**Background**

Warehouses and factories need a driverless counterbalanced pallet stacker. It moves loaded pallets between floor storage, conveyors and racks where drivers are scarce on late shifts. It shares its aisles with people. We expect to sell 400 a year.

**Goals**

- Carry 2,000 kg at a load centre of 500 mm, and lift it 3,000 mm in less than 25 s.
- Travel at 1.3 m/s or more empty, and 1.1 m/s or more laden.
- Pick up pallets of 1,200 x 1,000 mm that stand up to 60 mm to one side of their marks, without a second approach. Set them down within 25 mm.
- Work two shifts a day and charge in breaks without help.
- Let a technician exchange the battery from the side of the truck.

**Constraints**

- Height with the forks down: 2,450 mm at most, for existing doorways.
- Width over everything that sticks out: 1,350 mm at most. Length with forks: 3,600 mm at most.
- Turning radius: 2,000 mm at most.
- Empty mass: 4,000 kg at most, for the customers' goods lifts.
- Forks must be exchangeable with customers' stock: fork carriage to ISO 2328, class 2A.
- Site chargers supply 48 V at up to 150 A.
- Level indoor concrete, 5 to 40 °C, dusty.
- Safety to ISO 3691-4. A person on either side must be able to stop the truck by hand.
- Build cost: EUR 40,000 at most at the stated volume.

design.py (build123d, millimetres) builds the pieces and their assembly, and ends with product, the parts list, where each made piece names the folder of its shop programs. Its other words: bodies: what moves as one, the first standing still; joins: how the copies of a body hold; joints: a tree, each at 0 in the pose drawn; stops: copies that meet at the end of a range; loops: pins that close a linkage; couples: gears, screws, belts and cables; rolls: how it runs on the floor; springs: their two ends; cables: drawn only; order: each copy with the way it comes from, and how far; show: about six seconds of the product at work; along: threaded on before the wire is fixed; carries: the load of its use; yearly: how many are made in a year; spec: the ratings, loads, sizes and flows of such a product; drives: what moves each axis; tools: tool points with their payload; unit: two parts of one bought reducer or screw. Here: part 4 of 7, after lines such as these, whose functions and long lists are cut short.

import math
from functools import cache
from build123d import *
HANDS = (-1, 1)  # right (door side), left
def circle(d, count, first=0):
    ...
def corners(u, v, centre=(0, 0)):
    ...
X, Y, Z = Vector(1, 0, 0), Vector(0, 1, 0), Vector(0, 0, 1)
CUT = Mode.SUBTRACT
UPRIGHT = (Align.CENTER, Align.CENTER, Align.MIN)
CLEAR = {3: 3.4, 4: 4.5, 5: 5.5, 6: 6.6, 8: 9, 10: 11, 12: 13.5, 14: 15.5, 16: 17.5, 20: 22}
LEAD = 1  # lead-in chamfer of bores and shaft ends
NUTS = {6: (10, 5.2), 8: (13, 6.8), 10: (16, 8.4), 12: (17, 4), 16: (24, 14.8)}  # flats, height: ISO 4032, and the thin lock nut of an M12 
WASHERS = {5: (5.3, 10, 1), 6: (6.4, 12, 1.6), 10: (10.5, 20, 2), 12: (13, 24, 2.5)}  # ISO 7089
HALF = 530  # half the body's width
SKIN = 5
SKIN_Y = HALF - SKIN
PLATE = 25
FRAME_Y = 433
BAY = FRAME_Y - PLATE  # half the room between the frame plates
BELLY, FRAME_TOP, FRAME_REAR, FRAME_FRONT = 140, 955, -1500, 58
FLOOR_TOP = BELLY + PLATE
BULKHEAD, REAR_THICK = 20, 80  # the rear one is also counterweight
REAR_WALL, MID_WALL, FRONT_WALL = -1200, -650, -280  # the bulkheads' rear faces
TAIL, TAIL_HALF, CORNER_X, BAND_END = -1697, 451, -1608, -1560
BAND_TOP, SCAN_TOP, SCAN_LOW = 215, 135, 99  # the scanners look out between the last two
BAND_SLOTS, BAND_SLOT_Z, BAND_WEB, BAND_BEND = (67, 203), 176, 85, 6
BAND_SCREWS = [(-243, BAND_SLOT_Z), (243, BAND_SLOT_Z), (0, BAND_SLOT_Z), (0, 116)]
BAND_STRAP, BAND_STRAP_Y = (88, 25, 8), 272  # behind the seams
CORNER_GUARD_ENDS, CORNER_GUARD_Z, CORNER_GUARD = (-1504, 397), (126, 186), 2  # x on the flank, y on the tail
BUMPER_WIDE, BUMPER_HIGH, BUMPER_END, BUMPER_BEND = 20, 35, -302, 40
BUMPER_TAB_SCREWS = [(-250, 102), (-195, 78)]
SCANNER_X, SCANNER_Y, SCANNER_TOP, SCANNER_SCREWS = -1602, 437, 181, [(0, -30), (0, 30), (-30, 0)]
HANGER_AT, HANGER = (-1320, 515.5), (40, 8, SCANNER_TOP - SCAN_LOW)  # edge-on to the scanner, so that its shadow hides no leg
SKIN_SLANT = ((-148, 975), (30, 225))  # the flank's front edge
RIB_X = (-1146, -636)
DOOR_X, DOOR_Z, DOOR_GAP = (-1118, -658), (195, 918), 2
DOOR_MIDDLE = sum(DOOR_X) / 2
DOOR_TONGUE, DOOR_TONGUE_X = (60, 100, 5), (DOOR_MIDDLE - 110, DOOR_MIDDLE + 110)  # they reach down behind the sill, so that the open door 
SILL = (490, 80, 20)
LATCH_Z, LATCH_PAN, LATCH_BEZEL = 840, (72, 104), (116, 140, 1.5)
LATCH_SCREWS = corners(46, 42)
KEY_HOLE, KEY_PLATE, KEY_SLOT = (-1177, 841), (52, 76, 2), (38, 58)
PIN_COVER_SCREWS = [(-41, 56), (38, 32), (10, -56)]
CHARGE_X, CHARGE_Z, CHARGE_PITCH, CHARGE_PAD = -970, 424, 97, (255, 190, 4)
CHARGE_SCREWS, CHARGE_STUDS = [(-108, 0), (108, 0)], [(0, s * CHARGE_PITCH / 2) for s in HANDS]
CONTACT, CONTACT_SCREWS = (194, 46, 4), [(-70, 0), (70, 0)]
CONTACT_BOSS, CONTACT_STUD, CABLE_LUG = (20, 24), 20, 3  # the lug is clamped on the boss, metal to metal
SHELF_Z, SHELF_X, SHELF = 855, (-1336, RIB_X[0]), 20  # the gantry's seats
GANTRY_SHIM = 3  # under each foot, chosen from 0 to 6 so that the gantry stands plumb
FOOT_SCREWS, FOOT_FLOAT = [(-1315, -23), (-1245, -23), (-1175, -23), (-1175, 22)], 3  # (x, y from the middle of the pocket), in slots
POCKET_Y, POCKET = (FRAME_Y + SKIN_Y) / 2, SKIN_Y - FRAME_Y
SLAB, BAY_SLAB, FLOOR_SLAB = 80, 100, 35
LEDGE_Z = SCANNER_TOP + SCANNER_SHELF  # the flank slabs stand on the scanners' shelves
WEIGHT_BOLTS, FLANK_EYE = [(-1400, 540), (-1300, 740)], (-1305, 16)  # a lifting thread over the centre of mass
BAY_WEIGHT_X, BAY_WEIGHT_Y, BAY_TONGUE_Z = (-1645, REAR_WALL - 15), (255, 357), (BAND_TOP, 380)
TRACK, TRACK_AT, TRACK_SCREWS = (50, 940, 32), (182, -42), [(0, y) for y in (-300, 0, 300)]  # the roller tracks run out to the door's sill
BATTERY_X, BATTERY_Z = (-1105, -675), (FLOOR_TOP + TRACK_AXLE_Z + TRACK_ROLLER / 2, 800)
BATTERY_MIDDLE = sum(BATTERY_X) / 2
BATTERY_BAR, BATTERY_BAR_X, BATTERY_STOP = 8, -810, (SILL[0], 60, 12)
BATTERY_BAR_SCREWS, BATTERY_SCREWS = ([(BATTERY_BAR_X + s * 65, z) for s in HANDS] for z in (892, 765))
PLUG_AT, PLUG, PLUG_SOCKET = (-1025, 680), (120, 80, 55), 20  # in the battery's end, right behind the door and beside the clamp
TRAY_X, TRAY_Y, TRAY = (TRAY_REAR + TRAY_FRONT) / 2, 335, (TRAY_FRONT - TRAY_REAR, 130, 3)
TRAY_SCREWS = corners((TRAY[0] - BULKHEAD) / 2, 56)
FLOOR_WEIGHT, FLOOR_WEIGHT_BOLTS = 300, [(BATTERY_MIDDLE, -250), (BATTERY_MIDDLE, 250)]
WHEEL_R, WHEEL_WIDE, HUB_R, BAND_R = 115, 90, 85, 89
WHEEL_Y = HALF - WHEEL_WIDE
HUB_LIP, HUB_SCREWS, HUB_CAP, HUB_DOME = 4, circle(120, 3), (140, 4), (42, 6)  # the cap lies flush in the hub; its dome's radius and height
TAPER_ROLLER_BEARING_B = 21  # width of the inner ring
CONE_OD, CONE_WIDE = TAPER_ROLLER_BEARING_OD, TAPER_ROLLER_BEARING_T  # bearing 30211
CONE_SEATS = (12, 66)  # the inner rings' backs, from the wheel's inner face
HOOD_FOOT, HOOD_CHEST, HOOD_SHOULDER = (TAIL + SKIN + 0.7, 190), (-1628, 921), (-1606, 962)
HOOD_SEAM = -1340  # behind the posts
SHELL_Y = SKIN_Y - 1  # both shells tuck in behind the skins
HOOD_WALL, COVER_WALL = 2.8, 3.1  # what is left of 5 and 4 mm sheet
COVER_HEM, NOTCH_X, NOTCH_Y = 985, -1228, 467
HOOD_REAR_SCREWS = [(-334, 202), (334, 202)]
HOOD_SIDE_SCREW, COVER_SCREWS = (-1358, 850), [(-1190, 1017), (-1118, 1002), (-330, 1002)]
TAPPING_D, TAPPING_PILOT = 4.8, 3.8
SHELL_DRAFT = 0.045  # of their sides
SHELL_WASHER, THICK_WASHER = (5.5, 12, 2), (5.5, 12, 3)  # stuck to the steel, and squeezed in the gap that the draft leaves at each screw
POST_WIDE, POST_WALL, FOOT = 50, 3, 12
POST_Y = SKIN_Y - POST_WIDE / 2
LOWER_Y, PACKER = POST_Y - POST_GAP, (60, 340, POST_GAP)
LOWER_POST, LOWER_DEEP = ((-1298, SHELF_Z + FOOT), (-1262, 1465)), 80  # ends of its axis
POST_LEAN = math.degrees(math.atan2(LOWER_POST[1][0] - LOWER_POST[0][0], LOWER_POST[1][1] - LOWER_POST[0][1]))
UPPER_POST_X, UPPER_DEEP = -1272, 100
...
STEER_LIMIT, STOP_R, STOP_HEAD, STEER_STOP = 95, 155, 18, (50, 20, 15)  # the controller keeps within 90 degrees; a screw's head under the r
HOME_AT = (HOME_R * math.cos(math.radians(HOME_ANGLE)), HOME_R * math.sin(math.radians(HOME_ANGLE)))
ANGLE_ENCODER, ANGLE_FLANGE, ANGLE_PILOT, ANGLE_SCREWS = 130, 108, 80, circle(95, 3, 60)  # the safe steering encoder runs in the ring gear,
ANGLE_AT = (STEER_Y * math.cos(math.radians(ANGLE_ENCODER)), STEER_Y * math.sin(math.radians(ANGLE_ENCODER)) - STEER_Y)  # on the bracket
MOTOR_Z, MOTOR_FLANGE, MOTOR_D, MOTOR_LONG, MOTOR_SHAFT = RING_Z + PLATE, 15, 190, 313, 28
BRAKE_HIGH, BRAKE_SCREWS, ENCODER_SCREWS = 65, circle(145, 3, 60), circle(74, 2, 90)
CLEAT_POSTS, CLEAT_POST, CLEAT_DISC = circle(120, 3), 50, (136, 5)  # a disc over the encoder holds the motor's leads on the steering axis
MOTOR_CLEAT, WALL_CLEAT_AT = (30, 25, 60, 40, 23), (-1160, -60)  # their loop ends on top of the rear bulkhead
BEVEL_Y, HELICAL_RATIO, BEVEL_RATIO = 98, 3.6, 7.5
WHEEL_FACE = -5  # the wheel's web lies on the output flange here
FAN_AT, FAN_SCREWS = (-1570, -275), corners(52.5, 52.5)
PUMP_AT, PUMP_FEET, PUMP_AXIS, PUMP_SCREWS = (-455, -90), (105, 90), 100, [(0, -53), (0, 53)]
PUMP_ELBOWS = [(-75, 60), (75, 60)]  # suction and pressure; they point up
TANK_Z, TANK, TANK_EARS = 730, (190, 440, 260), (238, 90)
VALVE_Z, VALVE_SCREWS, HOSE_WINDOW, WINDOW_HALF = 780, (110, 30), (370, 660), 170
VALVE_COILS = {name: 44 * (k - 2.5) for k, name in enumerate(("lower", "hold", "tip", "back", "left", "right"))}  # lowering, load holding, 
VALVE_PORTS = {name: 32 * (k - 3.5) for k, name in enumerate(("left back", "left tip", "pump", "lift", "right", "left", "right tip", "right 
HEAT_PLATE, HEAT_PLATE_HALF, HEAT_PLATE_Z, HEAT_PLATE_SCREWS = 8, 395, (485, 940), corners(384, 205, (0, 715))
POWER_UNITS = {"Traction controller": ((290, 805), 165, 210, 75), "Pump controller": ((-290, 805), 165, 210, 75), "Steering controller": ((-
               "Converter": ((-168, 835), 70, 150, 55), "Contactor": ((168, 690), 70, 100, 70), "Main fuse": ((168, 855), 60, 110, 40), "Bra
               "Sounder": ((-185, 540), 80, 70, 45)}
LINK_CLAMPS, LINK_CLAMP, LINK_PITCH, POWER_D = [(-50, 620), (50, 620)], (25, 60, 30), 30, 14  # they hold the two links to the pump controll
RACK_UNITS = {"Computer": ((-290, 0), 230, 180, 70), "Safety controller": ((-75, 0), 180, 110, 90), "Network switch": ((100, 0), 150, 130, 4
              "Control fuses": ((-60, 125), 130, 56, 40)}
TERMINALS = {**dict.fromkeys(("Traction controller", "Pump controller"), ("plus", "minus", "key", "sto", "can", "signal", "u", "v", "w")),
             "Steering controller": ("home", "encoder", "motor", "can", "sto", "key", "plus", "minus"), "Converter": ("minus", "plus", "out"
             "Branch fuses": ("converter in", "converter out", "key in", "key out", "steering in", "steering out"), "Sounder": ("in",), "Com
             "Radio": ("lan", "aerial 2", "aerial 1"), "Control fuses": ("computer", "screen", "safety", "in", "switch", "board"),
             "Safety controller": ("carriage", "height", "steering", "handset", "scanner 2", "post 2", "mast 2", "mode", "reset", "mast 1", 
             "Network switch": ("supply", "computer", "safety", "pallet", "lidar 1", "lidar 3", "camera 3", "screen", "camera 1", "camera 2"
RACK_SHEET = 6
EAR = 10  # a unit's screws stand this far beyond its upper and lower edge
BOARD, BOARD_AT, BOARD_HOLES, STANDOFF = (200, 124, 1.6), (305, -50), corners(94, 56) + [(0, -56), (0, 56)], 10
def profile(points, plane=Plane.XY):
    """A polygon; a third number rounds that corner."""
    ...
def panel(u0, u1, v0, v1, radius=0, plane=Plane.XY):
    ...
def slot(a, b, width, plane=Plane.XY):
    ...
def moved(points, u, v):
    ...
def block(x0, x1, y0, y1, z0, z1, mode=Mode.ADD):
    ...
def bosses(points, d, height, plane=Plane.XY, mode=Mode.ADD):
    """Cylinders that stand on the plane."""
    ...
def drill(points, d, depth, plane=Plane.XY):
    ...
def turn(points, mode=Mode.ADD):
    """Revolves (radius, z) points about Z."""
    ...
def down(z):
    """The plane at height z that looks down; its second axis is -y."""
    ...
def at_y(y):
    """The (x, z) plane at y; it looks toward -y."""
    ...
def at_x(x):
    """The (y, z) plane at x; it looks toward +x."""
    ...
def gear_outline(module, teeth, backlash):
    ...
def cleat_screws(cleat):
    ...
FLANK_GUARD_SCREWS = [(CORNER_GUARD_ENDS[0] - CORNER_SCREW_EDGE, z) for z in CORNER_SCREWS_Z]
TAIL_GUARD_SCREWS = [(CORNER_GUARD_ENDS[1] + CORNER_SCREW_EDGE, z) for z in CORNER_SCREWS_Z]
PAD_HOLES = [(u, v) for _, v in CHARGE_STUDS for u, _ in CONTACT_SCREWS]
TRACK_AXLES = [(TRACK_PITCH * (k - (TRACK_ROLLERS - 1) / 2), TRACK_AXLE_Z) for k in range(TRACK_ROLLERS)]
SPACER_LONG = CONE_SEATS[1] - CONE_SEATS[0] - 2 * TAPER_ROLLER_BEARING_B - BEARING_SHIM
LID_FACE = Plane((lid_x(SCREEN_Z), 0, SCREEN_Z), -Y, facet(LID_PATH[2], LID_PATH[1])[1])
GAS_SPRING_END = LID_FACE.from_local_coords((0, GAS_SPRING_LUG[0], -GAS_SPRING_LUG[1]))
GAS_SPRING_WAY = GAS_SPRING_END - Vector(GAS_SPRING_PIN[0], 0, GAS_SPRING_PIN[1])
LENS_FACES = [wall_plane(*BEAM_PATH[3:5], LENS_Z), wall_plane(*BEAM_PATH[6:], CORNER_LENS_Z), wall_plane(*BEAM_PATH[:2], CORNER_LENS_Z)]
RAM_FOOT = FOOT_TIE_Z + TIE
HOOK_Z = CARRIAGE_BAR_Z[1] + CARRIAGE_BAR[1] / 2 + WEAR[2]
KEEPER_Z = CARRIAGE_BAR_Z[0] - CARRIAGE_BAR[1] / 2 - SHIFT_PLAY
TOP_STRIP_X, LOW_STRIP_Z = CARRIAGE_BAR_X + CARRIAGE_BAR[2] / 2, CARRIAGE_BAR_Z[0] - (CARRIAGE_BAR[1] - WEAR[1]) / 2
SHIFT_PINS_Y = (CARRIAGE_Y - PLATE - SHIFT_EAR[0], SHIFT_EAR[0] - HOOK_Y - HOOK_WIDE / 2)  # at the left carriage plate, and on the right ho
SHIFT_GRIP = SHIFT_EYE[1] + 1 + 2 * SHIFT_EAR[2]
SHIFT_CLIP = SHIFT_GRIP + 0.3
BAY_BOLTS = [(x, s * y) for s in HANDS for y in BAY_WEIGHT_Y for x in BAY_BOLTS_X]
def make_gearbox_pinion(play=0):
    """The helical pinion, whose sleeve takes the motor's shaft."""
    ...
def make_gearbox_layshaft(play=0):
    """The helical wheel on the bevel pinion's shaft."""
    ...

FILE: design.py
@cache
def make_gearbox_output(play=0):
    """The crown wheel, its shaft and the wheel flange."""
    axle = [(0, DRIVE_R)]
    with BuildPart() as output:
        bosses(axle, 200 + 2 * play, 16 + 2 * play, at_y(BEVEL_Y + 30.5 + play))
        bosses(axle, 55 + 2 * play, BEVEL_Y + 20 - WHEEL_FACE, at_y(BEVEL_Y + 20))
        bosses(axle, 130 + 2 * play, 18 + play, at_y(WHEEL_FACE + 18 + play))
        bosses(axle, 60, 12, at_y(WHEEL_FACE))
        if not play:
            drill([(u, DRIVE_R + v) for u, v in WHEEL_BOLTS], 14, 18, at_y(WHEEL_FACE + 18))
    return output.part


def make_gearbox():
    with BuildPart() as case:
        turn([(0, GEARBOX_Z), (RACE_D / 2 - 2, GEARBOX_Z), (RACE_D / 2 - 2, SLEW_Z), (NECK_D / 2 - 0.05, SLEW_Z), (NECK_D / 2 - 0.05, RING_Z), (PILOT_D / 2 - 0.03, RING_Z), (PILOT_D / 2 - 0.03, RING_Z + 14),
              (PILOT_D / 2 - LEAD, RING_Z + 15), (40, RING_Z + 15), (40, RING_Z), (0, RING_Z)])
        bosses([(0, BEVEL_Y)], 168, SLEW_Z - GEARBOX_Z, Plane.XY.offset(GEARBOX_Z))
        extrude(profile([(-113, DRIVE_R), (113, DRIVE_R), (70, GEARBOX_Z), (-70, GEARBOX_Z)], at_y(144)), 70)
        bosses([(0, DRIVE_R)], 226, 70, at_y(144))
        bosses([(0, DRIVE_R)], 125, 60, at_y(76))  # the nose holds two taper roller bearings and the lip seal
        for part in (make_gearbox_pinion, make_gearbox_layshaft, make_gearbox_output):
            add(part(0.05), mode=CUT)
        block(-8, 8, 15, 30, HELICAL_Z + 2, HELICAL_Z + HELICAL_WIDE - 2, CUT)
        block(-8, 8, BEVEL_Y, BEVEL_Y + 20, 247, 268, CUT)
        drill(INNER_BOLTS, 10, 19, down(SLEW_Z))
        drill(MOTOR_BOLTS, 10, 28, down(RING_Z))
    return case.part


def make_drive_rim():
    """z runs to -y from the output flange."""
    near, far = WHEEL_FACE - DRIVE_WIDE / 2, WHEEL_FACE + DRIVE_WIDE / 2
    with BuildPart() as rim:
        turn([(30.03, 0), (112, 0, 8), (120, near), (135, near), (135, far), (120, far), (112, 16, 8), (30.03, 16)])
        drill(WHEEL_BOLTS, CLEAR[14], 16)
    return rim.part


def make_drive_tyre():
    near, far = WHEEL_FACE - DRIVE_WIDE / 2, WHEEL_FACE + DRIVE_WIDE / 2
    with BuildPart() as tyre:
        turn([(135, near), (DRIVE_R, near + 5, 10), (DRIVE_R, far - 5, 10), (135, far)])
    return tyre.part


def make_ring_gear():
    with BuildPart() as gear:
        extrude(gear_outline(MODULE, RING_TEETH, BACKLASH), PLATE)
        drill([(0, 0)], PILOT_D, PLATE)
        drill(MOTOR_BOLTS, CLEAR[10], PLATE)
        drill([(0, -STOP_R)], 12, PLATE)
        drill([HOME_AT], 18, PLATE)  # the mark that the home sensor reads
    return gear.part


def make_steering_pinion():
    with BuildPart() as pinion:
        extrude(gear_outline(MODULE, PINION_TEETH, BACKLASH), PINION_WIDE)
        drill([(0, 0)], PINION_BORE, PINION_WIDE)
        block(0, KEYWAY, -KEY / 2, KEY / 2, 0, PINION_WIDE, CUT)  # DIN 6885 keyway
    return pinion.part

def make_steering_bracket():
    home = (HOME_AT[0], HOME_AT[1] - STEER_Y)
    with BuildPart() as plate:
        extrude(profile([(ANGLE_AT[0], -55), (50, -55, 12), (55, home[1] - 16, 12), (95, home[1] - 16, 12), (95, 96, 12), (-95, 96, 12), (ANGLE_AT[0] - 30, ANGLE_AT[1])]), BRACKET)
        bosses([ANGLE_AT], ANGLE_FLANGE + 8, BRACKET)
        drill([(0, 0)], STEER_PILOT + 0.04, BRACKET)
        drill([ANGLE_AT], ANGLE_PILOT + 0.04, BRACKET)
        drill(moved(ANGLE_SCREWS, *ANGLE_AT), 5, BRACKET)
        drill(BRACKET_DOWELS, DOWEL_FREE, BRACKET)
        drill(BRACKET_POSTS, CLEAR[10], BRACKET)
        drill(STEER_SCREWS, 8, BRACKET)
        drill([home], 12, BRACKET)
    return plate.part


def make_bracket_block():
    """Welded on the deck, and then drilled from the ring's seat, so that its dowel sets the gears' centres."""
    high, middle = BRACKET_BLOCK[2], BRACKET_DOWELS[0][1]
    with BuildPart() as bar:
        Box(*BRACKET_BLOCK, align=UPRIGHT)
        drill([(0, v - middle) for _, v in BRACKET_POSTS[:2]], 10, 28, down(high))
        drill([(0, 0)], DOWEL_TIGHT, DOWEL_IN + 6, down(high))
    return bar.part


def make_steering_motor():
    """Servo motor with absolute encoder on a 45:1 planetary reducer; z = 0 is its flange."""
    with BuildPart() as motor:
        extrude(panel(-50, 50, -50, 50, 10), 12)
        bosses([(0, 0)], STEER_PILOT, 10, down(0))
        bosses([(0, 0)], 90, 110)
        extrude(panel(-40, 40, -40, 40, 18, Plane.XY.offset(110)), 150)
        bosses([(22, 215), (-22, 215)], 20, 16, at_y(56))
        drill(STEER_SCREWS, CLEAR[8], 12)
        drill([(0, 0)], 30.1, 50, Plane.XY.offset(-10))
    return motor.part


PINION_TOP = RING_Z + PLATE + 2 - BRACKET_Z - BRACKET


def make_steering_shaft():
    low = PINION_TOP - PINION_WIDE + 0.5
    with BuildPart() as shaft:
        turn([(4, low), (PINION_BORE / 2 - 0.51, low), (PINION_BORE / 2 - 0.01, low + 0.5), (PINION_BORE / 2 - 0.01, PINION_TOP), (15, PINION_TOP), (15, 39.9), (0, 39.9), (0, low + 22), (4, low + 22)])
        block(8, PINION_BORE / 2 + 2.5, 0.01 - KEY / 2, KEY / 2 - 0.01, low + 3, PINION_TOP - 3)  # its key
    return shaft.part


def make_shaft_washer():
    with BuildPart() as washer:
        turn([(4.5, 0), (16, 0), (16, 3), (4.5, 3)])
    return washer.part


def make_angle_encoder():
    """z = 0 is its flange. Its pinion passes through the pilot's hole."""
    r, pilot = ANGLE_FLANGE / 2, ANGLE_PILOT / 2
    with BuildPart() as encoder:
        turn([(6.05, -8), (pilot - LEAD, -8), (pilot, LEAD - 8), (pilot, 0), (r, 0), (r, 6), (32, 6), (32, 75, 3), (0, 75), (0, 20), (10.05, 20), (10.05, 4), (6.05, 4)])
        bosses([(0, 55)], 14, 20, at_y(48))
        drill(ANGLE_SCREWS, CLEAR[5], 6)
    return encoder.part


def make_angle_pinion():
    """With its shaft; z = 0 is the encoder's flange."""
    wide = 12
    with BuildPart() as pinion:
        extrude(Plane.XY.offset(PINION_TOP - wide - 6) * gear_outline(MODULE, PINION_TEETH, BACKLASH), wide)
        turn([(0, PINION_TOP - 6), (6, PINION_TOP - 6), (6, 4.1), (10, 4.1), (10, 19.9), (0, 19.9)])
    return pinion.part


def make_sensor(lead):
    """An M12 x 1 barrel sensor; z = 0 is its face."""
    with BuildPart() as sensor:
        bosses([(0, 0)], 12, lead, down(0))
    return sensor.part


def make_traction_motor():
    with BuildPart() as motor:
        r, top = MOTOR_D / 2, MOTOR_LONG
        turn([(20, -6), (PILOT_D / 2 - LEAD, -6), (PILOT_D / 2 - 0.03, -5), (PILOT_D / 2 - 0.03, 0), (128, 0), (128, MOTOR_FLANGE), (r + 4, MOTOR_FLANGE), (r + 4, 60), (r, 60), (r, top - 60), (r + 4, top - 60), (r + 4, top),
              (MOTOR_SHAFT / 2 + 0.03, top), (MOTOR_SHAFT / 2 + 0.03, top - 25), (56, top - 25), (56, 30), (MOTOR_SHAFT / 2 + 0.03, 30), (MOTOR_SHAFT / 2 + 0.03, 0), (20, 0)])
        bosses(circle(MOTOR_D + 4, 4, 45), 9, top - 100, Plane.XY.offset(50))  # tie rods
        block(-r - 25, -r + 10, -45, 45, top - 95, top - 35)
        bosses([(y, top - 65) for y in (-30, 0, 30)], 10, 20, at_x(-r - 45))  # power studs
        drill(MOTOR_BOLTS, CLEAR[10], MOTOR_FLANGE)
        drill(BRAKE_SCREWS, 8, 18, Plane.XY.offset(top - 18))
    return motor.part


def make_traction_rotor():
    r, top = MOTOR_SHAFT / 2, MOTOR_LONG + BRAKE_HIGH + 20
    with BuildPart() as rotor:
        turn([(0, -PLATE - 40), (r - LEAD, -PLATE - 40), (r, -PLATE - 39), (r, 30.1), (25, 30.1), (25, 60), (55.5, 60), (55.5, MOTOR_LONG - 55), (25, MOTOR_LONG - 55), (25, MOTOR_LONG - 25.1), (r, MOTOR_LONG - 25.1),
              (r, MOTOR_LONG + 30), (6, MOTOR_LONG + 30), (6, top), (0, top)])
    return rotor.part


def make_brake():
    with BuildPart() as brake:
        turn([(30, 0), (82, 0), (82, BRAKE_HIGH - 3), (79, BRAKE_HIGH), (18, BRAKE_HIGH), (18, 32), (30, 32), (30, 18.3), (64, 18.3), (64, 8), (30, 8)])
        drill(BRAKE_SCREWS, CLEAR[8], BRAKE_HIGH)
        drill(ENCODER_SCREWS, 4, 12, Plane.XY.offset(BRAKE_HIGH - 12))
        drill(CLEAT_POSTS, 6, 12, Plane.XY.offset(BRAKE_HIGH - 12))
    return brake.part


def make_brake_disc():
    with BuildPart() as disc:
        turn([(MOTOR_SHAFT / 2, 3), (25, 3), (25, 8.15), (62.5, 8.15), (62.5, 18.15), (25, 18.15), (25, 28), (MOTOR_SHAFT / 2, 28)])
    return disc.part


def make_motor_encoder():
    with BuildPart() as encoder:
        extrude(slot((0, -37), (0, 37), 14), 3)
        bosses([(0, 0)], 58, 42)
        bosses([(0, 25)], 14, 20, at_x(-45))
        drill([(0, 0)], 12.1, 22)
        drill(ENCODER_SCREWS, CLEAR[4], 3)
    return encoder.part


def make_cleat_disc():
    d, thick = CLEAT_DISC
    with BuildPart() as disc:
        bosses([(0, 0)], d, thick)
        drill(CLEAT_POSTS, CLEAR[6], thick)
        drill(cleat_screws(MOTOR_CLEAT), 5, thick)
    return disc.part


# ---------------------------------------------------------------- hydraulic unit


def make_pump_motor():
    axis = [(0, PUMP_AXIS)]
    with BuildPart() as motor:
        extrude(panel(-120, 120, -110, 110, 10), 8)
        block(-55, 55, -100, 100, 8, 50)
        bosses(axis, 170, 300, at_y(150))
        block(-45, 45, -120, -50, PUMP_AXIS + 70, PUMP_AXIS + 100)
        bosses([(x, -85) for x in (-30, 0, 30)], 10, 18, Plane.XY.offset(PUMP_AXIS + 100))
        drill(corners(*PUMP_FEET), CLEAR[10], 8)
        drill([(0, PUMP_AXIS + v) for _, v in PUMP_SCREWS], 10, 25, at_y(150))
        drill(axis, 82.55, 8, at_y(150))  # SAE A pilot
    return motor.part


def make_gear_pump():
    with BuildPart() as pump:
        extrude(slot(*PUMP_SCREWS, 28), 14)
        bosses([(0, 0)], 82.5, 20, Plane.XY.offset(-6))
        extrude(panel(-50, 50, -42, 42, 16, Plane.XY.offset(14)), 90)
        reach, z = PUMP_ELBOWS[1]
        bosses([(0, z)], 32, 2 * reach + 32, at_x(-reach - 16))  # G1/2 ports with their elbows
        bosses(PUMP_ELBOWS, 28, 60, at_y(0))
        drill(PUMP_SCREWS, CLEAR[10], 14)
    return pump.part


def make_oil_tank():
    deep, wide, high = TANK
    with BuildPart() as tank:
        block(-wide / 2, wide / 2, -high / 2, high / 2, 0, deep)
        fillet(tank.edges().filter_by(Axis.Z) + tank.faces().sort_by(Axis.Z)[-1].edges(), 25)
        extrude(panel(-TANK_EARS[0] - 16, TANK_EARS[0] + 16, -TANK_EARS[1] - 16, TANK_EARS[1] + 16, 10), 10)
        bosses([(-140, deep / 2)], 60, 45, at_y(high / 2 + 40))  # filler with breather
        bosses([(110, deep / 2)], 85, 60, at_y(high / 2 + 55))  # return filter
        bosses([(high / 2 + 30, deep / 2)], 26, 60, at_x(110))
        bosses([(140, deep / 2)], 30, 30, at_y(5 - high / 2))  # suction stub
        drill(corners(*TANK_EARS), CLEAR[8], 10)
    return tank.part


def make_valve_block():
    with BuildPart() as valves:
        block(-140, 140, -50, 50, 0, 80)
        bosses([(x, 40) for x in VALVE_COILS.values()], 40, 65, at_y(115))
        bosses([(x, 40) for x in VALVE_PORTS.values()], 20, 14, at_y(-50))  # G3/8 ports
        bosses([(0, 40)], 26, 16, at_x(-156))  # return port
        drill([(0, 40)], 14, 16, at_x(124))  # for the lift's pressure sensor
        drill(corners(*VALVE_SCREWS), 8, 20)
    return valves.part


def make_pressure_sensor():
    with BuildPart() as sensor:
        turn([(0, -12), (7, -12), (7, 0), (10.5, 0), (10.5, 45), (6, 45), (6, 58), (0, 58)])
        with BuildSketch():
            RegularPolygon(11, 6, major_radius=False)
        extrude(amount=10)
    return sensor.part


# ---------------------------------------------------------------- electrics


def ears(at, high):
    return [(at[0], at[1] + s * (high / 2 + EAR)) for s in HANDS]


def terminals(name):
    """Where a unit's terminals lie on its lid."""
    _, wide, high, _ = {**POWER_UNITS, **RACK_UNITS}[name]
    return {terminal: (wide * ((k + 0.5) / len(TERMINALS[name]) - 0.5), 14 - high / 2) for k, terminal in enumerate(TERMINALS[name])}


def make_unit(name):
    """A cased unit on a base with two ears, with ribs on its lid and a row of terminals beneath."""
    _, wide, high, deep = {**POWER_UNITS, **RACK_UNITS}[name]
    with BuildPart() as unit:
        extrude(panel(-wide / 2, wide / 2, -high / 2 - 2 * EAR, high / 2 + 2 * EAR, 6), 4)
        extrude(panel(-wide / 2, wide / 2, -high / 2, high / 2, 6), deep - 6)
        with Locations((0, 12, deep - 6)), GridLocations(14, 0, int(wide // 14) - 1, 1):
            Box(4, high - 40, 6, align=UPRIGHT)
        bosses(terminals(name).values(), min(14, 0.7 * wide / len(TERMINALS[name])), deep)
        drill(ears((0, 0), high), CLEAR[5], 4)
    return unit.part


def make_heat_plate():
    with BuildPart() as plate:
        extrude(panel(-HEAT_PLATE_HALF, HEAT_PLATE_HALF, *HEAT_PLATE_Z, 8), HEAT_PLATE)
        drill(LINK_CLAMPS, 5, HEAT_PLATE)
        drill(HEAT_PLATE_SCREWS, CLEAR[8], HEAT_PLATE)
        drill([point for at, _, high, _ in POWER_UNITS.values() for point in ears(at, high)], 5, HEAT_PLATE)
    return plate.part


def make_link_clamp():
    wide, long, high = LINK_CLAMP
    with BuildPart() as clamp:
        extrude(panel(-wide / 2, wide / 2, -long / 2, long / 2, 3), high)
        drill([(s * LINK_PITCH / 2, high / 2) for s in HANDS], POWER_D, wide, at_x(-wide / 2))
        drill([(0, 0)], CLEAR[5], high)
    return clamp.part


def make_rack_plate():
    with BuildPart() as plate:
        extrude(panel(-RACK_HALF, RACK_HALF, -175, 175, 8), RACK_SHEET)
        drill(RACK_SCREWS, CLEAR[6], RACK_SHEET)
        drill([point for at, _, high, _ in RACK_UNITS.values() for point in ears(at, high)], 5, RACK_SHEET)
        drill([(BOARD_AT[0] + u, BOARD_AT[1] + v) for u, v in BOARD_HOLES], 3, RACK_SHEET)
    return plate.part


def make_interface_board():
    wide, high, thick = BOARD
    with BuildPart() as board:
        extrude(panel(-wide / 2, wide / 2, -high / 2, high / 2), thick)
        drill(BOARD_HOLES, 3.2, thick)
    return board.part


def make_standoff(d, flats, high):
    with BuildPart() as post:
        with BuildSketch():
            RegularPolygon(flats / 2, 6, major_radius=False)
        extrude(amount=high)
        bosses([(0, 0)], d, d + 3, down(0))
        drill([(0, 0)], d, d + 4, down(high))
    return post.part


def make_fan():
    with BuildPart() as fan:
        extrude(panel(-60, 60, -60, 60, 6), 38)
        drill([(0, 0)], 114, 38)
        bosses([(0, 0)], 46, 34)
        with Locations((0, 0, 18)), PolarLocations(39, 7):
            Box(38, 26, 2, rotation=(35, 0, 0))
        for z in (0, 36):  # finger guards
            with Locations((0, 0, z + 1)), GridLocations(0, 9, 1, 13):
                Box(116, 2, 2)
        drill(FAN_SCREWS, CLEAR[4], 38)
    return fan.part


def make_scanner():
    """It hangs head down from z = 0; the scan plane is 118 above the floor, and the 85 degrees about +x are blind."""
    with BuildPart() as scanner:
        turn([(0, 0), (52, 0), (52, -42, 4), (43, -44), (36, -76), (38, -76), (38, -80), (0, -80)])
        block(40, 70, -18, 18, -34, -4)
        drill(SCANNER_SCREWS, 5, 12, Plane.XY.offset(-12))
    return scanner.part


def make_small_unit(wide, long, high, screws):
    """A sealed case on a foot with two screws."""
    reach = max(abs(v) for _, v in screws)
    with BuildPart() as unit:
        extrude(panel(-wide / 2, wide / 2, -reach - 8, reach + 8, 4), 4)
        extrude(panel(-wide / 2, wide / 2, -long / 2, long / 2, 6), high)
        bosses([(wide / 2 - 10, 0)], 14, high + 10)
        drill(screws, CLEAR[6], 4)
    return unit.part


def make_pallet_camera():
    with BuildPart() as camera:
        extrude(panel(-74, 74, -15, 15, 4), 4)
        extrude(panel(-56, 56, -32, 16, 8), 30)
        drill([(-30, -8), (0, -8), (30, -8)], 20, 3, Plane.XY.offset(27))
        drill([(s * 65, 0) for s in HANDS], CLEAR[5], 4)
    return camera.part


# ---------------------------------------------------------------- where the copies stand


def facing(point, way, x_dir=None):
    """At point, with the piece's z along way."""
    way = Vector(way)
    return Plane(Vector(point), x_dir or (Y if abs(way.X) > 0.9 else X), way).location


def flanks(y, thickness):
    """A plate drawn in (x, z), on both sides, with its outer face at y."""
    return [at_y(thickness - y).location, at_y(y).location]


def outward(x, y, z, way=1):
    """A round piece on both sides, its z pointing away from the middle (or toward it)."""
    return [facing((x, s * y, z), s * way * Y) for s in HANDS]


def on(places, points, z, flip=False):
    """Places at points of other places, at their height z."""
    return [place * Pos(u, v, z) * Rot(180 * flip, 0, 0) for place in places for u, v in points]


HERE = [Location()]
PLACES = {}  # piece: the places of its copies
SCREWS = {}  # piece: standard, diameter, length, places

wheels = outward(0, WHEEL_Y, WHEEL_R)
slant = (Vector(SKIN_SLANT[0][0], 0, SKIN_SLANT[0][1]) - Vector(SKIN_SLANT[1][0], 0, SKIN_SLANT[1][1])).normalized()
slant_foot = Vector(SKIN_SLANT[1][0], 0, SKIN_SLANT[1][1]) - Y.cross(slant) * 14
latch = [facing((DOOR_MIDDLE, -SKIN_Y, LATCH_Z), -Y)]
charge = [facing((CHARGE_X, HALF, CHARGE_Z), Y)]
trays = [Pos(TRAY_X, s * TRAY_Y, FRAME_TOP) for s in HANDS]
seats = [Pos(0, -POCKET_Y, SHELF_Z - GANTRY_SHIM) * Rot(180, 0, 0), Pos(0, POCKET_Y, SHELF_Z - GANTRY_SHIM - SHELF)]
tracks = [Pos(BATTERY_MIDDLE + s * TRACK_AT[0], TRACK_AT[1], FLOOR_TOP) for s in HANDS]
contacts = on(charge, CHARGE_STUDS, CHARGE_PAD[2])
cable_lugs = [place * Rot(0, 0, angle) for place, angle in zip(on(contacts, [(0, 0)], -CONTACT_BOSS[1], True), (0, 180))]
scanner_ray = math.degrees(math.atan2(HANGER_AT[1] - SCANNER_Y, HANGER_AT[0] - SCANNER_X))
PLACES.update({
    "Frame plate": flanks(FRAME_Y, PLATE),
    "Floor plate": [Pos(0, 0, BELLY)],
    "Rear bulkhead": [at_x(REAR_WALL).location],
    "Middle bulkhead": [at_x(MID_WALL).location],
    "Front bulkhead": [at_x(FRONT_WALL).location],
    "Right skin": flanks(HALF, SKIN)[:1],
    "Left skin": flanks(HALF, SKIN)[1:],
    "Flank rib": [Pos(0, s * POCKET_Y, 0) * at_x(x).location for x in RIB_X for s in HANDS],
    "Front rib": [facing(slant_foot + s * POCKET_Y * Y, Y.cross(slant), Y) for s in HANDS],
    "Right band": HERE,
    "Left band": HERE,
    "Right band panel": [at_x(TAIL).location],
    "Left band panel": [at_x(TAIL).location],
    "Band strap": [facing((TAIL + SKIN, s * BAND_STRAP_Y, BAND_SLOT_Z), X, s * Y) for s in HANDS],
    "Band post": [at_x(TAIL + SKIN).location],
    "Right corner guard": HERE,
    "Left corner guard": HERE,
    "Bumper tab": flanks(HALF + 2, 2),
    "Key plate": [facing((KEY_HOLE[0], -HALF, KEY_HOLE[1]), -Y)],
    "Bumper": [Pos(0, 0, SCAN_LOW - BUMPER_HIGH)],
    "Bumper hanger": [Pos(HANGER_AT[0], s * HANGER_AT[1], SCAN_LOW) * Rot(0, 0, s * scanner_ray) for s in HANDS],
    "Gantry seat": seats,
    "Scanner shelf": [Pos(0, 0, LEDGE_Z) * Rot(180, 0, 0), Pos(0, 0, SCANNER_TOP)],
    "Battery door": flanks(HALF, SKIN)[:1],
    "Door tongue": [facing((x, -SKIN_Y, DOOR_Z[0]), Y) for x in DOOR_TONGUE_X],
    "Door sill": [Pos(BATTERY_MIDDLE, -FRAME_Y - SILL[1] / 2, FLOOR_TOP - SILL[2])],
    "Door stop": [facing((x + s * 5, -SKIN_Y, LATCH_Z), Y) for x, s in zip(DOOR_X, HANDS)],
    "Door latch": latch,
    "Latch bezel": on(latch, [(0, 0)], SKIN),
    "Pin cover": [Pos(TILT_PIN[0], 0, TILT_PIN[1]) * place for place in flanks(HALF + 2, 2)],
    "Flank counterweight": flanks(FRAME_Y + SLAB, SLAB),
    "Bay counterweight": [place for y in BAY_WEIGHT_Y for place in flanks(y + BAY_SLAB / 2, BAY_SLAB)],
    "Floor counterweight": [Pos(0, 0, FLOOR_TOP)],
    "Battery": HERE,
    "Roller track": tracks,
    "Track roller": [track * facing((0, y, z), X) for track in tracks for y, z in TRACK_AXLES],
    "Battery plug": [facing((PLUG_AT[0], PLUG_SOCKET - FRAME_Y, PLUG_AT[1]), -Y)],
    "Cable tray": trays,
    "Window liner": [at_x(FRONT_WALL + BULKHEAD).location],
    "Battery clamp": flanks(FRAME_Y + BATTERY_BAR, BATTERY_BAR)[:1],
    "Battery stop": [facing((BATTERY_MIDDLE, FRAME_Y, BATTERY_Z[0] + BATTERY_STOP[1] / 2), Y)],
    "Charge pad": charge,
    "Charge contact": contacts,
    "Contact washer": on(charge, PAD_HOLES, 0, True),
    "Contact nut": on(charge, PAD_HOLES, -WASHERS[6][2], True),
    "Cable lug": cable_lugs,
    "Charge pad washer": on(charge, CHARGE_SCREWS, CHARGE_PAD[2]),
    "Stud washer": on(cable_lugs, [(0, 0)], CABLE_LUG),
    "Stud nut": on(cable_lugs, [(0, 0)], CABLE_LUG + WASHERS[10][2]),
    "Stub axle": wheels,
    "Wheel hub": wheels,
    "Load tyre": wheels,
    "Tyre band": wheels,
    "Hub cap": on(wheels, [(0, 0)], WHEEL_WIDE - HUB_CAP[1]),
    "Wheel seal": on(wheels, [(0, 0)], 1),
    "Bearing cup": on(wheels, [(0, 0)], CONE_SEATS[0] + CONE_WIDE, True) + on(wheels, [(0, 0)], CONE_SEATS[1] - CONE_WIDE),
    "Bearing cone": on(wheels, [(0, 0)], CONE_SEATS[0] + CONE_WIDE, True) + on(wheels, [(0, 0)], CONE_SEATS[1] - CONE_WIDE),
    "Bearing spacer": on(wheels, [(0, 0)], CONE_SEATS[0] + TAPER_ROLLER_BEARING_B),
    "Bearing shim": on(wheels, [(0, 0)], CONE_SEATS[0] + TAPER_ROLLER_BEARING_B + SPACER_LONG),
    "Axle nut": on(wheels, [(0, 0)], CONE_SEATS[1]),
})


def sideways(points, y, way=1):
    """Screws at (x, z) points on both sides, their heads bearing at y."""
    return [place for x, z in points for place in outward(x, y, z, way)]


SCREWS.update({
    "Band screw": ("ISO7380", 8, 12, [facing((TAIL, y, z), -X) for y, z in BAND_SCREWS]),
    "Guard screw": ("ISO7380", 4, 8, [facing((TAIL - CORNER_GUARD, s * y, z), -X) for y, z in TAIL_GUARD_SCREWS for s in HANDS] + sideways(FLANK_GUARD_SCREWS, HALF + CORNER_GUARD)),
    "Bumper tab screw": ("ISO7380", 6, 8, sideways(BUMPER_TAB_SCREWS, HALF + 2)),
    "Bay weight bolt": ("ISO4762", 20, 55, on(HERE, BAY_BOLTS, DECK_TOP)),
    "Flank weight bolt": ("ISO4762", 20, 60, sideways(WEIGHT_BOLTS, BAY, -1)),
    "Floor weight bolt": ("ISO10642", 12, 50, on(HERE, FLOOR_WEIGHT_BOLTS, FLOOR_TOP + FLOOR_SLAB)),
    "Track screw": ("ISO4762", 8, 16, on(tracks, TRACK_SCREWS, 3)),
    "Battery screw": ("ISO4762", 10, 25, sideways(BATTERY_BAR_SCREWS + BATTERY_SCREWS, FRAME_Y + BATTERY_BAR)[::2]),
    "Tray screw": ("ISO7380", 6, 12, on(trays, TRAY_SCREWS, TRAY[2])),
    "Hub cap screw": ("ISO10642", 5, 16, on(wheels, HUB_SCREWS, WHEEL_WIDE)),
    "Latch screw": ("ISO7380", 4, 12, on(latch, LATCH_SCREWS, SKIN + LATCH_BEZEL[2])),
    "Pin cover screw": ("ISO7380", 5, 8, sideways([(TILT_PIN[0] + u, TILT_PIN[1] + v) for u, v in PIN_COVER_SCREWS], HALF + 2)),
    "Charge pad screw": ("ISO7380", 5, 12, on(charge, CHARGE_SCREWS, CHARGE_PAD[2] + WASHERS[5][2])),
    "Contact screw": ("ISO10642", 6, 20, on(contacts, CONTACT_SCREWS, CONTACT[2])),
})


def behind(point, way, rise, slope, wall):
    """On the inner face of a shell that leans inward along rise, where a screw along way passes point."""
    normal = (way + rise * slope).normalized()
    return facing(Vector(point) - way * (wall / normal.dot(way)), -normal, (rise - way * slope).normalized())


hood_lean = (HOOD_CHEST[0] - HOOD_FOOT[0]) / (HOOD_CHEST[1] - HOOD_FOOT[1])
shell_screws = [((HOOD_FOOT[0] + (z - HOOD_FOOT[1]) * hood_lean, y, z), -X, Z, hood_lean, HOOD_WALL) for y, z in HOOD_REAR_SCREWS]
shell_screws += [((x, s * (SHELL_Y - (HOOD_SEAM - x) * SHELL_DRAFT), z), s * Y, -X, SHELL_DRAFT, HOOD_WALL) for x, z in [HOOD_SIDE_SCREW] for s in HANDS]
shell_screws += [((x, s * (SHELL_Y - (z - COVER_HEM) * SHELL_DRAFT), z), s * Y, Z, SHELL_DRAFT, COVER_WALL) for x, z in COVER_SCREWS for s in HANDS]
PLACES.update({
    "Hood": HERE,
    "Top cover": HERE,
    "Screw block": [behind(*screw) for screw in shell_screws],
    "Shell washer": [facing((TAIL + SKIN + SHELL_WASHER[2], y, z), -X) for y, z in HOOD_REAR_SCREWS] + sideways([HOOD_SIDE_SCREW, *COVER_SCREWS[1:]], SKIN_Y - SHELL_WASHER[2]),
    "Thick shell washer": sideways(COVER_SCREWS[:1], SKIN_Y - THICK_WASHER[2]),
})
SCREWS.update({
    "Hood screw": ("TAPPING", TAPPING_D, 22, [facing((TAIL, y, z), -X) for y, z in HOOD_REAR_SCREWS] + sideways([HOOD_SIDE_SCREW], HALF)),
    "Cover screw": ("TAPPING", TAPPING_D, 22, sideways(COVER_SCREWS, HALF)),
})

lid = [LID_FACE.location]
buttons = on(lid, BUTTONS, 0)
post_stops = outward(POD_AT[0], HALF, POD_AT[1])
pods = outward(POD_AT[0], SKIN_Y, POD_AT[1], -1)
strips = outward(STRIP_X, HALF, STRIP_Z)
lenses = [face.location for face in LENS_FACES]
nose = Pos(BEAM_REAR + THIN - 0.4, 0, BEAM_LOW + 0.3) * Rot(0, NOSE_SLOPE, 0) * Rot(0, 0, 180)
nose_lidar = nose * Pos(55, 0, -LIDAR_ARM) * Plane((0, 0, 0), -Z, -Y).location
corner_lidars = [facing((POST_FRONT + SKIN + LIDAR / 2, s * CORNER_LIDAR[0], CORNER_LIDAR[1]), -s * X, s * Y) for s in HANDS]
lidars = [place * Rot(0, 0, LIDAR_TILT) for place in [nose_lidar] + corner_lidars]
arms = [nose_lidar * Pos(0, 0, -LIDAR / 2 - SKIN), nose_lidar * Pos(0, 0, LIDAR / 2), corner_lidars[0] * Pos(0, 0, -LIDAR / 2 - SKIN), corner_lidars[1] * Pos(0, 0, LIDAR / 2)]
posts = [Pos(LOWER_POST[0][0], s * LOWER_Y, LOWER_POST[0][1]) * Rot(0, POST_LEAN, 0) for s in HANDS]
rack = [facing((RACK_X, 0, RACK_Z), -X, -Y)]
gantry_screws = [(x, s * (POCKET_Y + y)) for s in HANDS for x, y in FOOT_SCREWS]
clevises = outward(GAS_SPRING_PIN[0], GAS_SPRING_EYE_Y, GAS_SPRING_PIN[1])
spring_lugs = [facing(GAS_SPRING_END + s * (GAS_SPRING_EYE_Y - SPRING_LUG) * Y, s * Y, LID_FACE.z_dir) for s in HANDS]
gas_springs = [facing((GAS_SPRING_PIN[0], s * (GAS_SPRING_EYE_Y + GAS_EYE[2] / 2 + 0.3), GAS_SPRING_PIN[1]), s * Y, GAS_SPRING_WAY.normalized()) for s in HANDS]
handset = [facing((*HANDSET_SOCKET, BOX_FLOOR), -Z)]
aerials = [Pos(GUARD_X, s * GUARD_Y, BEAM_TOP) for s in HANDS]
hinges = [Pos(0, s * HINGE_Y, 0) for s in HANDS]
cleat_pads = [facing((*ROOF_CLEAT_AT, BOX_ROOF - BOX_SHEET), -Z, Y), *on(lid, [DOOR_CLEAT_AT], -THIN, True)]
pan = [Pos(PAN_X, 0, BEAM_LOW - PAN[2])]
PLACES.update({
    "Gantry foot": [Pos(0, -POCKET_Y, SHELF_Z + FOOT) * Rot(180, 0, 0), Pos(0, POCKET_Y, SHELF_Z)],
    "Gantry shim": [Pos(0, -POCKET_Y, SHELF_Z) * Rot(180, 0, 0), Pos(0, POCKET_Y, SHELF_Z - GANTRY_SHIM)],
    "Lower post": posts,
    "Post packer": [post * facing((0, s * POST_WIDE / 2, math.dist(*LOWER_POST) - 10 - PACKER[1] / 2), s * Y) for post, s in zip(posts, HANDS)],
    "Gantry washer": on(HERE, gantry_screws, SHELF_Z + FOOT),
    "Loom bush": [post * facing((0, -s * POST_WIDE / 2, POST_LOOM), -s * Y) for post, s in zip(posts, HANDS)]
    + [facing((x, s * y, z), way * Z) for x, y, z, way in ((LOWER_POST[1][0], LOWER_Y, BOX_FLOOR + BOX_SHEET, 1), (UPPER_POST_X, POST_Y, BOX_ROOF - BOX_SHEET, -1), (UPPER_POST_X, POST_Y, BEAM_LOW + BOX_SHEET, 1)) for s in HANDS],
    "Lead bush": [post * facing((-LOWER_DEEP / 2, 0, POST_LEAD), -X) for post in posts] + on([nose], [NOSE_LEAD], BOX_SHEET),

    "Beam bush": [facing((POST_FRONT, y, BEAM_LOW + z), X) for y, z in LIDAR_LEADS],
    "Upper post": [Pos(UPPER_POST_X, s * POST_Y, BOX_ROOF) for s in HANDS],
    "Cheek": flanks(HALF, SKIN),
    "Beam end": flanks(HALF, SKIN),
    "Box shell": HERE,
    "Box door": HERE,
    "Door pad": on(lid, LID_SCREWS, 0),
    "Spring lug": spring_lugs,
    "Spring clevis": clevises,
    "Gas spring tube": gas_springs,
    "Gas spring rod": [place * Pos(GAS_SPRING_WAY.length - GAS_LONG, 0, 0) for place in gas_springs],
    "Lug screw": on(spring_lugs, [(0, 0)], SPRING_LUG),
    "Clevis screw": clevises,
    "Chin gusset": flanks(CHIN_HALF + THIN, THIN),
    "Screw tab": [lid[0] * Pos(u, v, -THIN - LID_TAB) * Rot(0, 0, 180 * (u < 0)) for u, v in LID_SCREWS] + [Pos(x, y, BEAM_TOP - THIN - LID_TAB) * Rot(0, 0, 180) for x, y in BEAM_LID_SCREWS],
    "Box hinge": hinges,
    "Hinge knuckle": hinges,
    "Cleat pad": cleat_pads,
    "Door cleat": on(cleat_pads, [(0, 0)], CLEAT_PAD[2]),
    "Hinge plate": [Pos(HINGE_X, s * HINGE_Y, BOX_ROOF - BOX_SHEET - HINGE_PLATE[2]) for s in HANDS],
    "Handset holder": [Pos(-1290, 47, BOX_FLOOR)],
    "Handset socket": handset,
    "Handset contacts": handset,
    "Rack rail": on(rack, [(s * RACK_SCREWS[-1][0], 0) for s in HANDS], -RACK_RAIL[2]),
    "Stop pod": pods,
    "Beam wall": HERE,
    "Beam front": [Pos(0, 0, BEAM_LOW)],
    "Beam floor": [Pos(0, 0, BEAM_LOW)],
    "Beam pan": pan,
    "Pan spacer": on(pan, PAN_SCREWS, THIN),
    "Nose floor": [nose],
    "Beam lid": HERE,
    "Aerial guard": aerials,
    "Aerial": aerials,
    "Lidar arm": arms,
    "Lidar": lidars,
    "Lidar window": lidars,
    "Camera bezel": lenses,
    "Camera lens": lenses,
    "Camera body": lenses,
    "Screen": lid,
    "Screen glass": on(lid, [(0, 0)], SCREEN[2] - 2),
    "Light strip": strips,
    "Button bezel": buttons,
    "Button contacts": buttons,
    "Switch key": buttons[:1],
    "Mode button": buttons[1:2],
    "Pause button": buttons[2:3],
    "Reset button": buttons[3:4],
    "Start button": buttons[4:],
    "Stop bezel": post_stops,
    "Stop head": post_stops,
    "Stop contacts": post_stops,
})
SCREWS.update({
    "Gantry screw": ("ISO4762", 12, 35, on(HERE, gantry_screws, SHELF_Z + FOOT + WASHERS[12][2])),
    "Door screw": ("ISO7380", 5, 12, on(lid, LID_SCREWS, LID_PAD[2])),
    "Aerial screw": ("ISO7380", 4, 8, on(aerials, AERIAL_SCREWS, -THIN, True)),
    "Beam lid screw": ("ISO7380", 5, 10, on(HERE, BEAM_LID_SCREWS, BEAM_TOP)),
    "Hinge screw": ("ISO7380", 4, 12, on(hinges, HINGE_SCREWS, BOX_ROOF + 3)),
    "Door cleat screw": ("ISO4762", 5, 35, on(cleat_pads, cleat_screws(DOOR_CLEAT), CLEAT_PAD[2] + DOOR_CLEAT[3])),
    "Pan screw": ("ISO7380", 4, 16, on(pan, PAN_SCREWS, 0, True)),
    "Screen screw": ("ISO7380", 4, 8, on(lid, SCREEN_SCREWS, -THIN, True)),
    "Strip screw": ("ISO7380", 4, 10, on(strips, [(0, s * STRIP_SCREW) for s in HANDS], STRIP[2] - 3)),
    "Pod screw": ("ISO4762", 4, 8, on(pods, POD_SCREWS, POD_FOOT)),
    "Lidar screw": ("ISO7380", 5, 12, on(arms[::2], LIDAR_SCREWS, 0, True) + on(arms[1::2], LIDAR_SCREWS, SKIN)),
})


def rails(y, z):
    return [Pos(MAST_X, -y, z) * Rot(0, 0, 180), Pos(MAST_X, y, z)]


def upright(x, y, z):
    """A flat piece that stands across the truck, its z toward the forks."""
    return facing((x, y, z), X)


def mirrored(x, y, z, thickness):
    """A level plate on both sides; the right one is turned over."""
    return [Pos(x, -y, z + thickness) * Rot(180, 0, 0), Pos(x, y, z)]


stubs = sideways([(MAST_X, z) for z in MAST_ROLLERS], INNER_Y) + sideways([(MAST_X, z) for z in CARRIAGE_ROLLERS], CARRIAGE_Y)
rams = [Pos(RAM_X, s * RAM_Y, RAM_FOOT) for s in HANDS]
tilters = [Pos(TILT_ANCHOR, s * TILT_Y, TILT_PIN[1]) for s in HANDS]
tilt_pins = [facing((x, s * (TILT_Y + CLEVIS / 2), TILT_PIN[1]), -s * Y, way * X) for x, way in ((TILT_ANCHOR, 1), (TILT_PIN[0], -1)) for s in HANDS]
lugs = flanks(TILT_Y + PLATE / 2, PLATE)
tilt_lugs = [Pos(TILT_ANCHOR, 0, TILT_PIN[1]) * lug * Rot(0, 0, 180) for lug in lugs] + [Pos(TILT_PIN[0], 0, TILT_PIN[1]) * lug for lug in lugs]
caps = [Pos(MAST_X, s * (SADDLE_Y - SADDLE[2] / 2), TRUNNION_Z) for s in HANDS]
sheave_pins = [facing((SHEAVE_X, s * y, SHEAVE_Z), s * Y) for s, y in zip(HANDS, (HOSE_SHEAVE_Y, LEAD_SHEAVE_Y))]
anchors = [Pos(SHEAVE_X - CHAIN_R, s * CHAIN_Y, WRAP_Z + TIE) for s in HANDS] + [Pos(SHEAVE_X + CHAIN_R, s * CHAIN_Y, CHAIN_LUG_Z + PLATE) for s in HANDS]
stations = outward(STATION_AT[0], OUTER_Y, STATION_AT[1])
clamps = mirrored(RAM_X, RAM_Y, CLAMP_Z - CLAMP / 2, CLAMP)
hose_seats = [Pos(SHEAVE_X - CHAIN_R, -HOSE_CLAMP_Y, WRAP_Z - PLATE)]
hose_straps = [hose_seats[0] * Rot(0, 0, 180), Pos(SHEAVE_X + CHAIN_R, -HOSE_CLAMP_Y, CHAIN_LUG_Z)]
chain_lugs = mirrored(SHEAVE_X + CHAIN_R, CHAIN_Y, CHAIN_LUG_Z, PLATE)
slider = [Pos(SLIDER_X, FLEX_Y, SLIDER_Z)]
lead_cleats = [facing((SLIDER_X - SLIDER[0] / 2, FLEX_Y, SLIDER_Z + SLIDER_CLEAT_Z), -X, Z), facing((SHEAVE_X + CHAIN_R, FLEX_Y, CHAIN_LUG_Z + PLATE / 2), X, Z), facing((LOOP_CLEAT_X, -LOOP_ARM[2] / 2, LOOP_Z[1]), -Y, Z)]
height_switch = [Pos(*HEIGHT_SWITCH_AT, FOOT_TIE_Z - HEIGHT_SWITCH[2])]
sensor_plate = [upright(FORK_BAR_X - SENSOR_PLATE[2], 0, 0)]
shifter = [facing((SHIFT_AT[0], SHIFT_PINS_Y[0], SHIFT_AT[1]), -Y)]
shift_pins = [upright(SHIFT_AT[0] - SHIFT_GRIP / 2, y, SHIFT_AT[1]) for y in SHIFT_PINS_Y]
hooks = [Pos(FORK_BAR_X, s * HOOK_Y, HOOK_Z) for s in HANDS]
upper_strip_z, bar_front = HOOK_Z - WEAR[2] - WEAR[1] / 2, CARRIAGE_BAR_X + CARRIAGE_BAR[2]
wear = [facing((TOP_STRIP_X, 0, HOOK_Z - WEAR[2]), Z, -Y), facing((CARRIAGE_BAR_X, 0, upper_strip_z), -X), upright(bar_front, 0, upper_strip_z), upright(bar_front, 0, LOW_STRIP_Z)]
forks = [Pos(FORK_BACK, s * FORK_Y, FORK_LOW) for s in HANDS]
camera_plate = [upright(FORK_BAR_X, 0, sum(FORK_BAR_Z) / 2)]
carriage_units = [place * Rot(0, 0, -90) for place in on(camera_plate, [SHIFT_ENCODER_AT, JUNCTION_AT], 0, True)]
PLACES.update({
    "Right outer rail": rails(OUTER_Y, OUTER_Z[0])[:1],
    "Left outer rail": rails(OUTER_Y, OUTER_Z[0])[1:],
    "Top tie": [Pos(0, 0, OUTER_Z[1])],
    "Rail boss": outward(RAIL_EYE[0], OUTER_Y, RAIL_EYE[1]),
    "Wrap tie": [Pos(0, 0, WRAP_Z)],
    "Hose seat": hose_seats,
    "Hose strap": hose_straps,
    "Hose liner": on(hose_straps, HOSE_CLAMP_SEATS, 0),
    "Lead slider": slider,
    "Slider spring": on(slider, SLIDER_GUIDES, SLIDER[2] - SPRING_POCKET[1]),
    "Slider guide": on(slider, SLIDER_GUIDES, WRAP_Z - SLIDER_Z, True),
    "Lead cleat": lead_cleats,
    "Height switch": height_switch,
    "Foot tie": [Pos(0, 0, FOOT_TIE_Z)],
    "Mast stay": [upright(WRAP_REAR, s * STAY_Y, (WRAP_Z + TIE + OUTER_Z[1]) / 2) for s in HANDS],
    "Trunnion": outward(MAST_X, OUTER_Y, TRUNNION_Z),
    "Grease nipple": outward(MAST_X, OUTER_Y + TRUNNION_LONG, TRUNNION_Z),
    "Trunnion shim": outward(MAST_X, OUTER_Y + TRUNNION_COLLAR, TRUNNION_Z),
    "Trunnion bush": outward(MAST_X, SADDLE_Y - SADDLE[2], TRUNNION_Z),
    "Trunnion saddle": on(caps, [(0, 0)], 0, True),
    "Trunnion cap": [cap * at_y(SADDLE[2] / 2).location for cap in caps],
    "Tilt lug": tilt_lugs,
    "Tilt bush": tilt_lugs,
    "Tilt cylinder": tilters,
    "Tilt rod": tilters,
    "Tilt pin": tilt_pins,
    "Pin keeper": on(tilt_pins, [(0, 0)], CLEVIS),
    "Pin nipple": on(tilt_pins, [(0, 0)], PIN_ENDS[1]),
    "Lift cylinder": rams,
    "Lift rod": rams,
    "Clamp seat": clamps,
    "Clamp strap": clamps,
    "Steady tab": [Pos(RAIL_REAR, 0, CLAMP_Z) * place for place in flanks(OUTER_Y, STEADY[2])],
    "Steady nut": outward(STEADY_X, OUTER_Y, CLAMP_Z),
    "Stop station": stations,
    "Station head": on(stations, [(0, 0)], STATION[1]),
    "Inner rail": rails(INNER_Y, INNER_Z[0]),
    "Head tie": [Pos(0, 0, HEAD_TIE_Z)],
    "Cross tie": [upright(RAIL_REAR, 0, z) for z in CROSS_TIE_Z],
    "Sheave hanger": [Pos(SHEAVE_X, 0, SHEAVE_Z) * place for y in HANGER_Y for place in flanks(y + HANGER_PLATE, HANGER_PLATE)],
    "Sheave pin": sheave_pins[:1],
    "Short sheave pin": sheave_pins[1:],
    "Sheave circlip": outward(SHEAVE_X, SHEAVE_CLIP + 0.05, SHEAVE_Z),
    "Chain sheave": outward(SHEAVE_X, CHAIN_Y - SHEAVE_WIDE / 2, SHEAVE_Z),
    "Sheave race": outward(SHEAVE_X, HANGER_Y[0] + HANGER_PLATE + 0.3, SHEAVE_Z),
    "Hose sheave": on(sheave_pins[:1], [(0, 0)], 0.5),
    "Lead sheave": on(sheave_pins[1:], [(0, 0)], 0.5),
    "Mast anchor": anchors[:2],
    "Chain anchor": anchors[2:],
    "Anchor sleeve": on(anchors[:2], [(0, 0)], -TIE, True),
    "Anchor nut": on(anchors, [(0, 0)], 0) + on(anchors[:2], [(0, 0)], -TIE - ANCHOR_SLEEVE[2], True) + on(anchors[2:], [(0, 0)], -PLATE, True)
    + on(anchors[:2], [(0, 0)], -TIE - ANCHOR_SLEEVE[2] - NUTS[16][1], True),
    "Roller stub": stubs,
    "Roller": on(stubs, [(0, 0)], ROLLER_SEAT),
    "Roller race": on(stubs, [(0, 0)], ROLLER_SEAT),
    "Roller circlip": on(stubs, [(0, 0)], ROLLER_CLIP + 0.05),
    "Pad shim": on(stubs, [(0, 0)], TRACK_GAP - 5),
    "Thrust pad": on(stubs, [(0, 0)], TRACK_GAP - 5 + PAD_SHIM),
    "Carriage stop": outward(MAST_X, INNER_Y - RAIL_WALL, INNER_Z[1] - 2 - CARRIAGE_STOP[1] / 2, -1),
    "Carriage plate": flanks(CARRIAGE_Y, PLATE),
    "Lower carriage bar": [upright(CARRIAGE_BAR_X, 0, CARRIAGE_BAR_Z[0])],
    "Upper carriage bar": [upright(CARRIAGE_BAR_X, 0, CARRIAGE_BAR_Z[1])],
    "Carriage post": [upright(CARRIAGE_BAR_X - CARRIAGE_POST[2], s * (CARRIAGE_BAR[0] - CARRIAGE_POST[0]) / 2, 365) for s in HANDS],
    "Chain lug": chain_lugs[:1],
    "Left chain lug": chain_lugs[1:],
    "Wear strip": wear,
    "Shift cylinder": shifter,
    "Shift rod": shifter,
    "Shift ear": [facing((SHIFT_AT[0] + x, y, SHIFT_AT[1]), -X, way * Y) for y, way in zip(SHIFT_PINS_Y, (1, -1)) for x in (SHIFT_EAR[2] - SHIFT_GRIP / 2, SHIFT_GRIP / 2)],
    "Shift gusset": [upright(CARRIAGE_BAR_X - PLATE, CARRIAGE_Y, 0)],
    "Shift pin": shift_pins,
    "Shift pin circlip": on(shift_pins, [(0, 0)], SHIFT_CLIP + 0.05),
    "Slide nipple": on(hooks, [(TOP_STRIP_X - FORK_BAR_X, 0)], HOOK_ARM) + [hook * facing((-HOOK_BACK, 0, HOOK_NIPPLE_Z), -X) for hook in hooks] + [upright(FORK_BACK - NIPPLE_WELL[1], s * HOOK_Y, LOW_STRIP_Z) for s in HANDS],
    "Shifter hook": hooks,
    "Shifter keeper": [Pos(FORK_BAR_X, s * HOOK_Y, KEEPER_Z) * Rot(180, 0, 0) for s in HANDS],
    "Upper fork bar": [upright(FORK_BAR_X, 0, FORK_BAR_Z[1])],
    "Lower fork bar": [upright(FORK_BAR_X, 0, FORK_BAR_Z[0]) * Rot(0, 0, 180)],
    "Fork frame post": [upright(FORK_BAR_X, s * 470, sum(FORK_BAR_Z) / 2) for s in HANDS],
    "Camera plate": camera_plate,
    "Stout post": [upright(FORK_BAR_X, s * STOUT_POST_Y, sum(FORK_BAR_Z) / 2) for s in HANDS],
    "Sensor plate": sensor_plate,
    "Loop arm": [facing((FORK_BAR_X, LOOP_ARM[2] / 2, LOOP_Z[1]), -Y)],
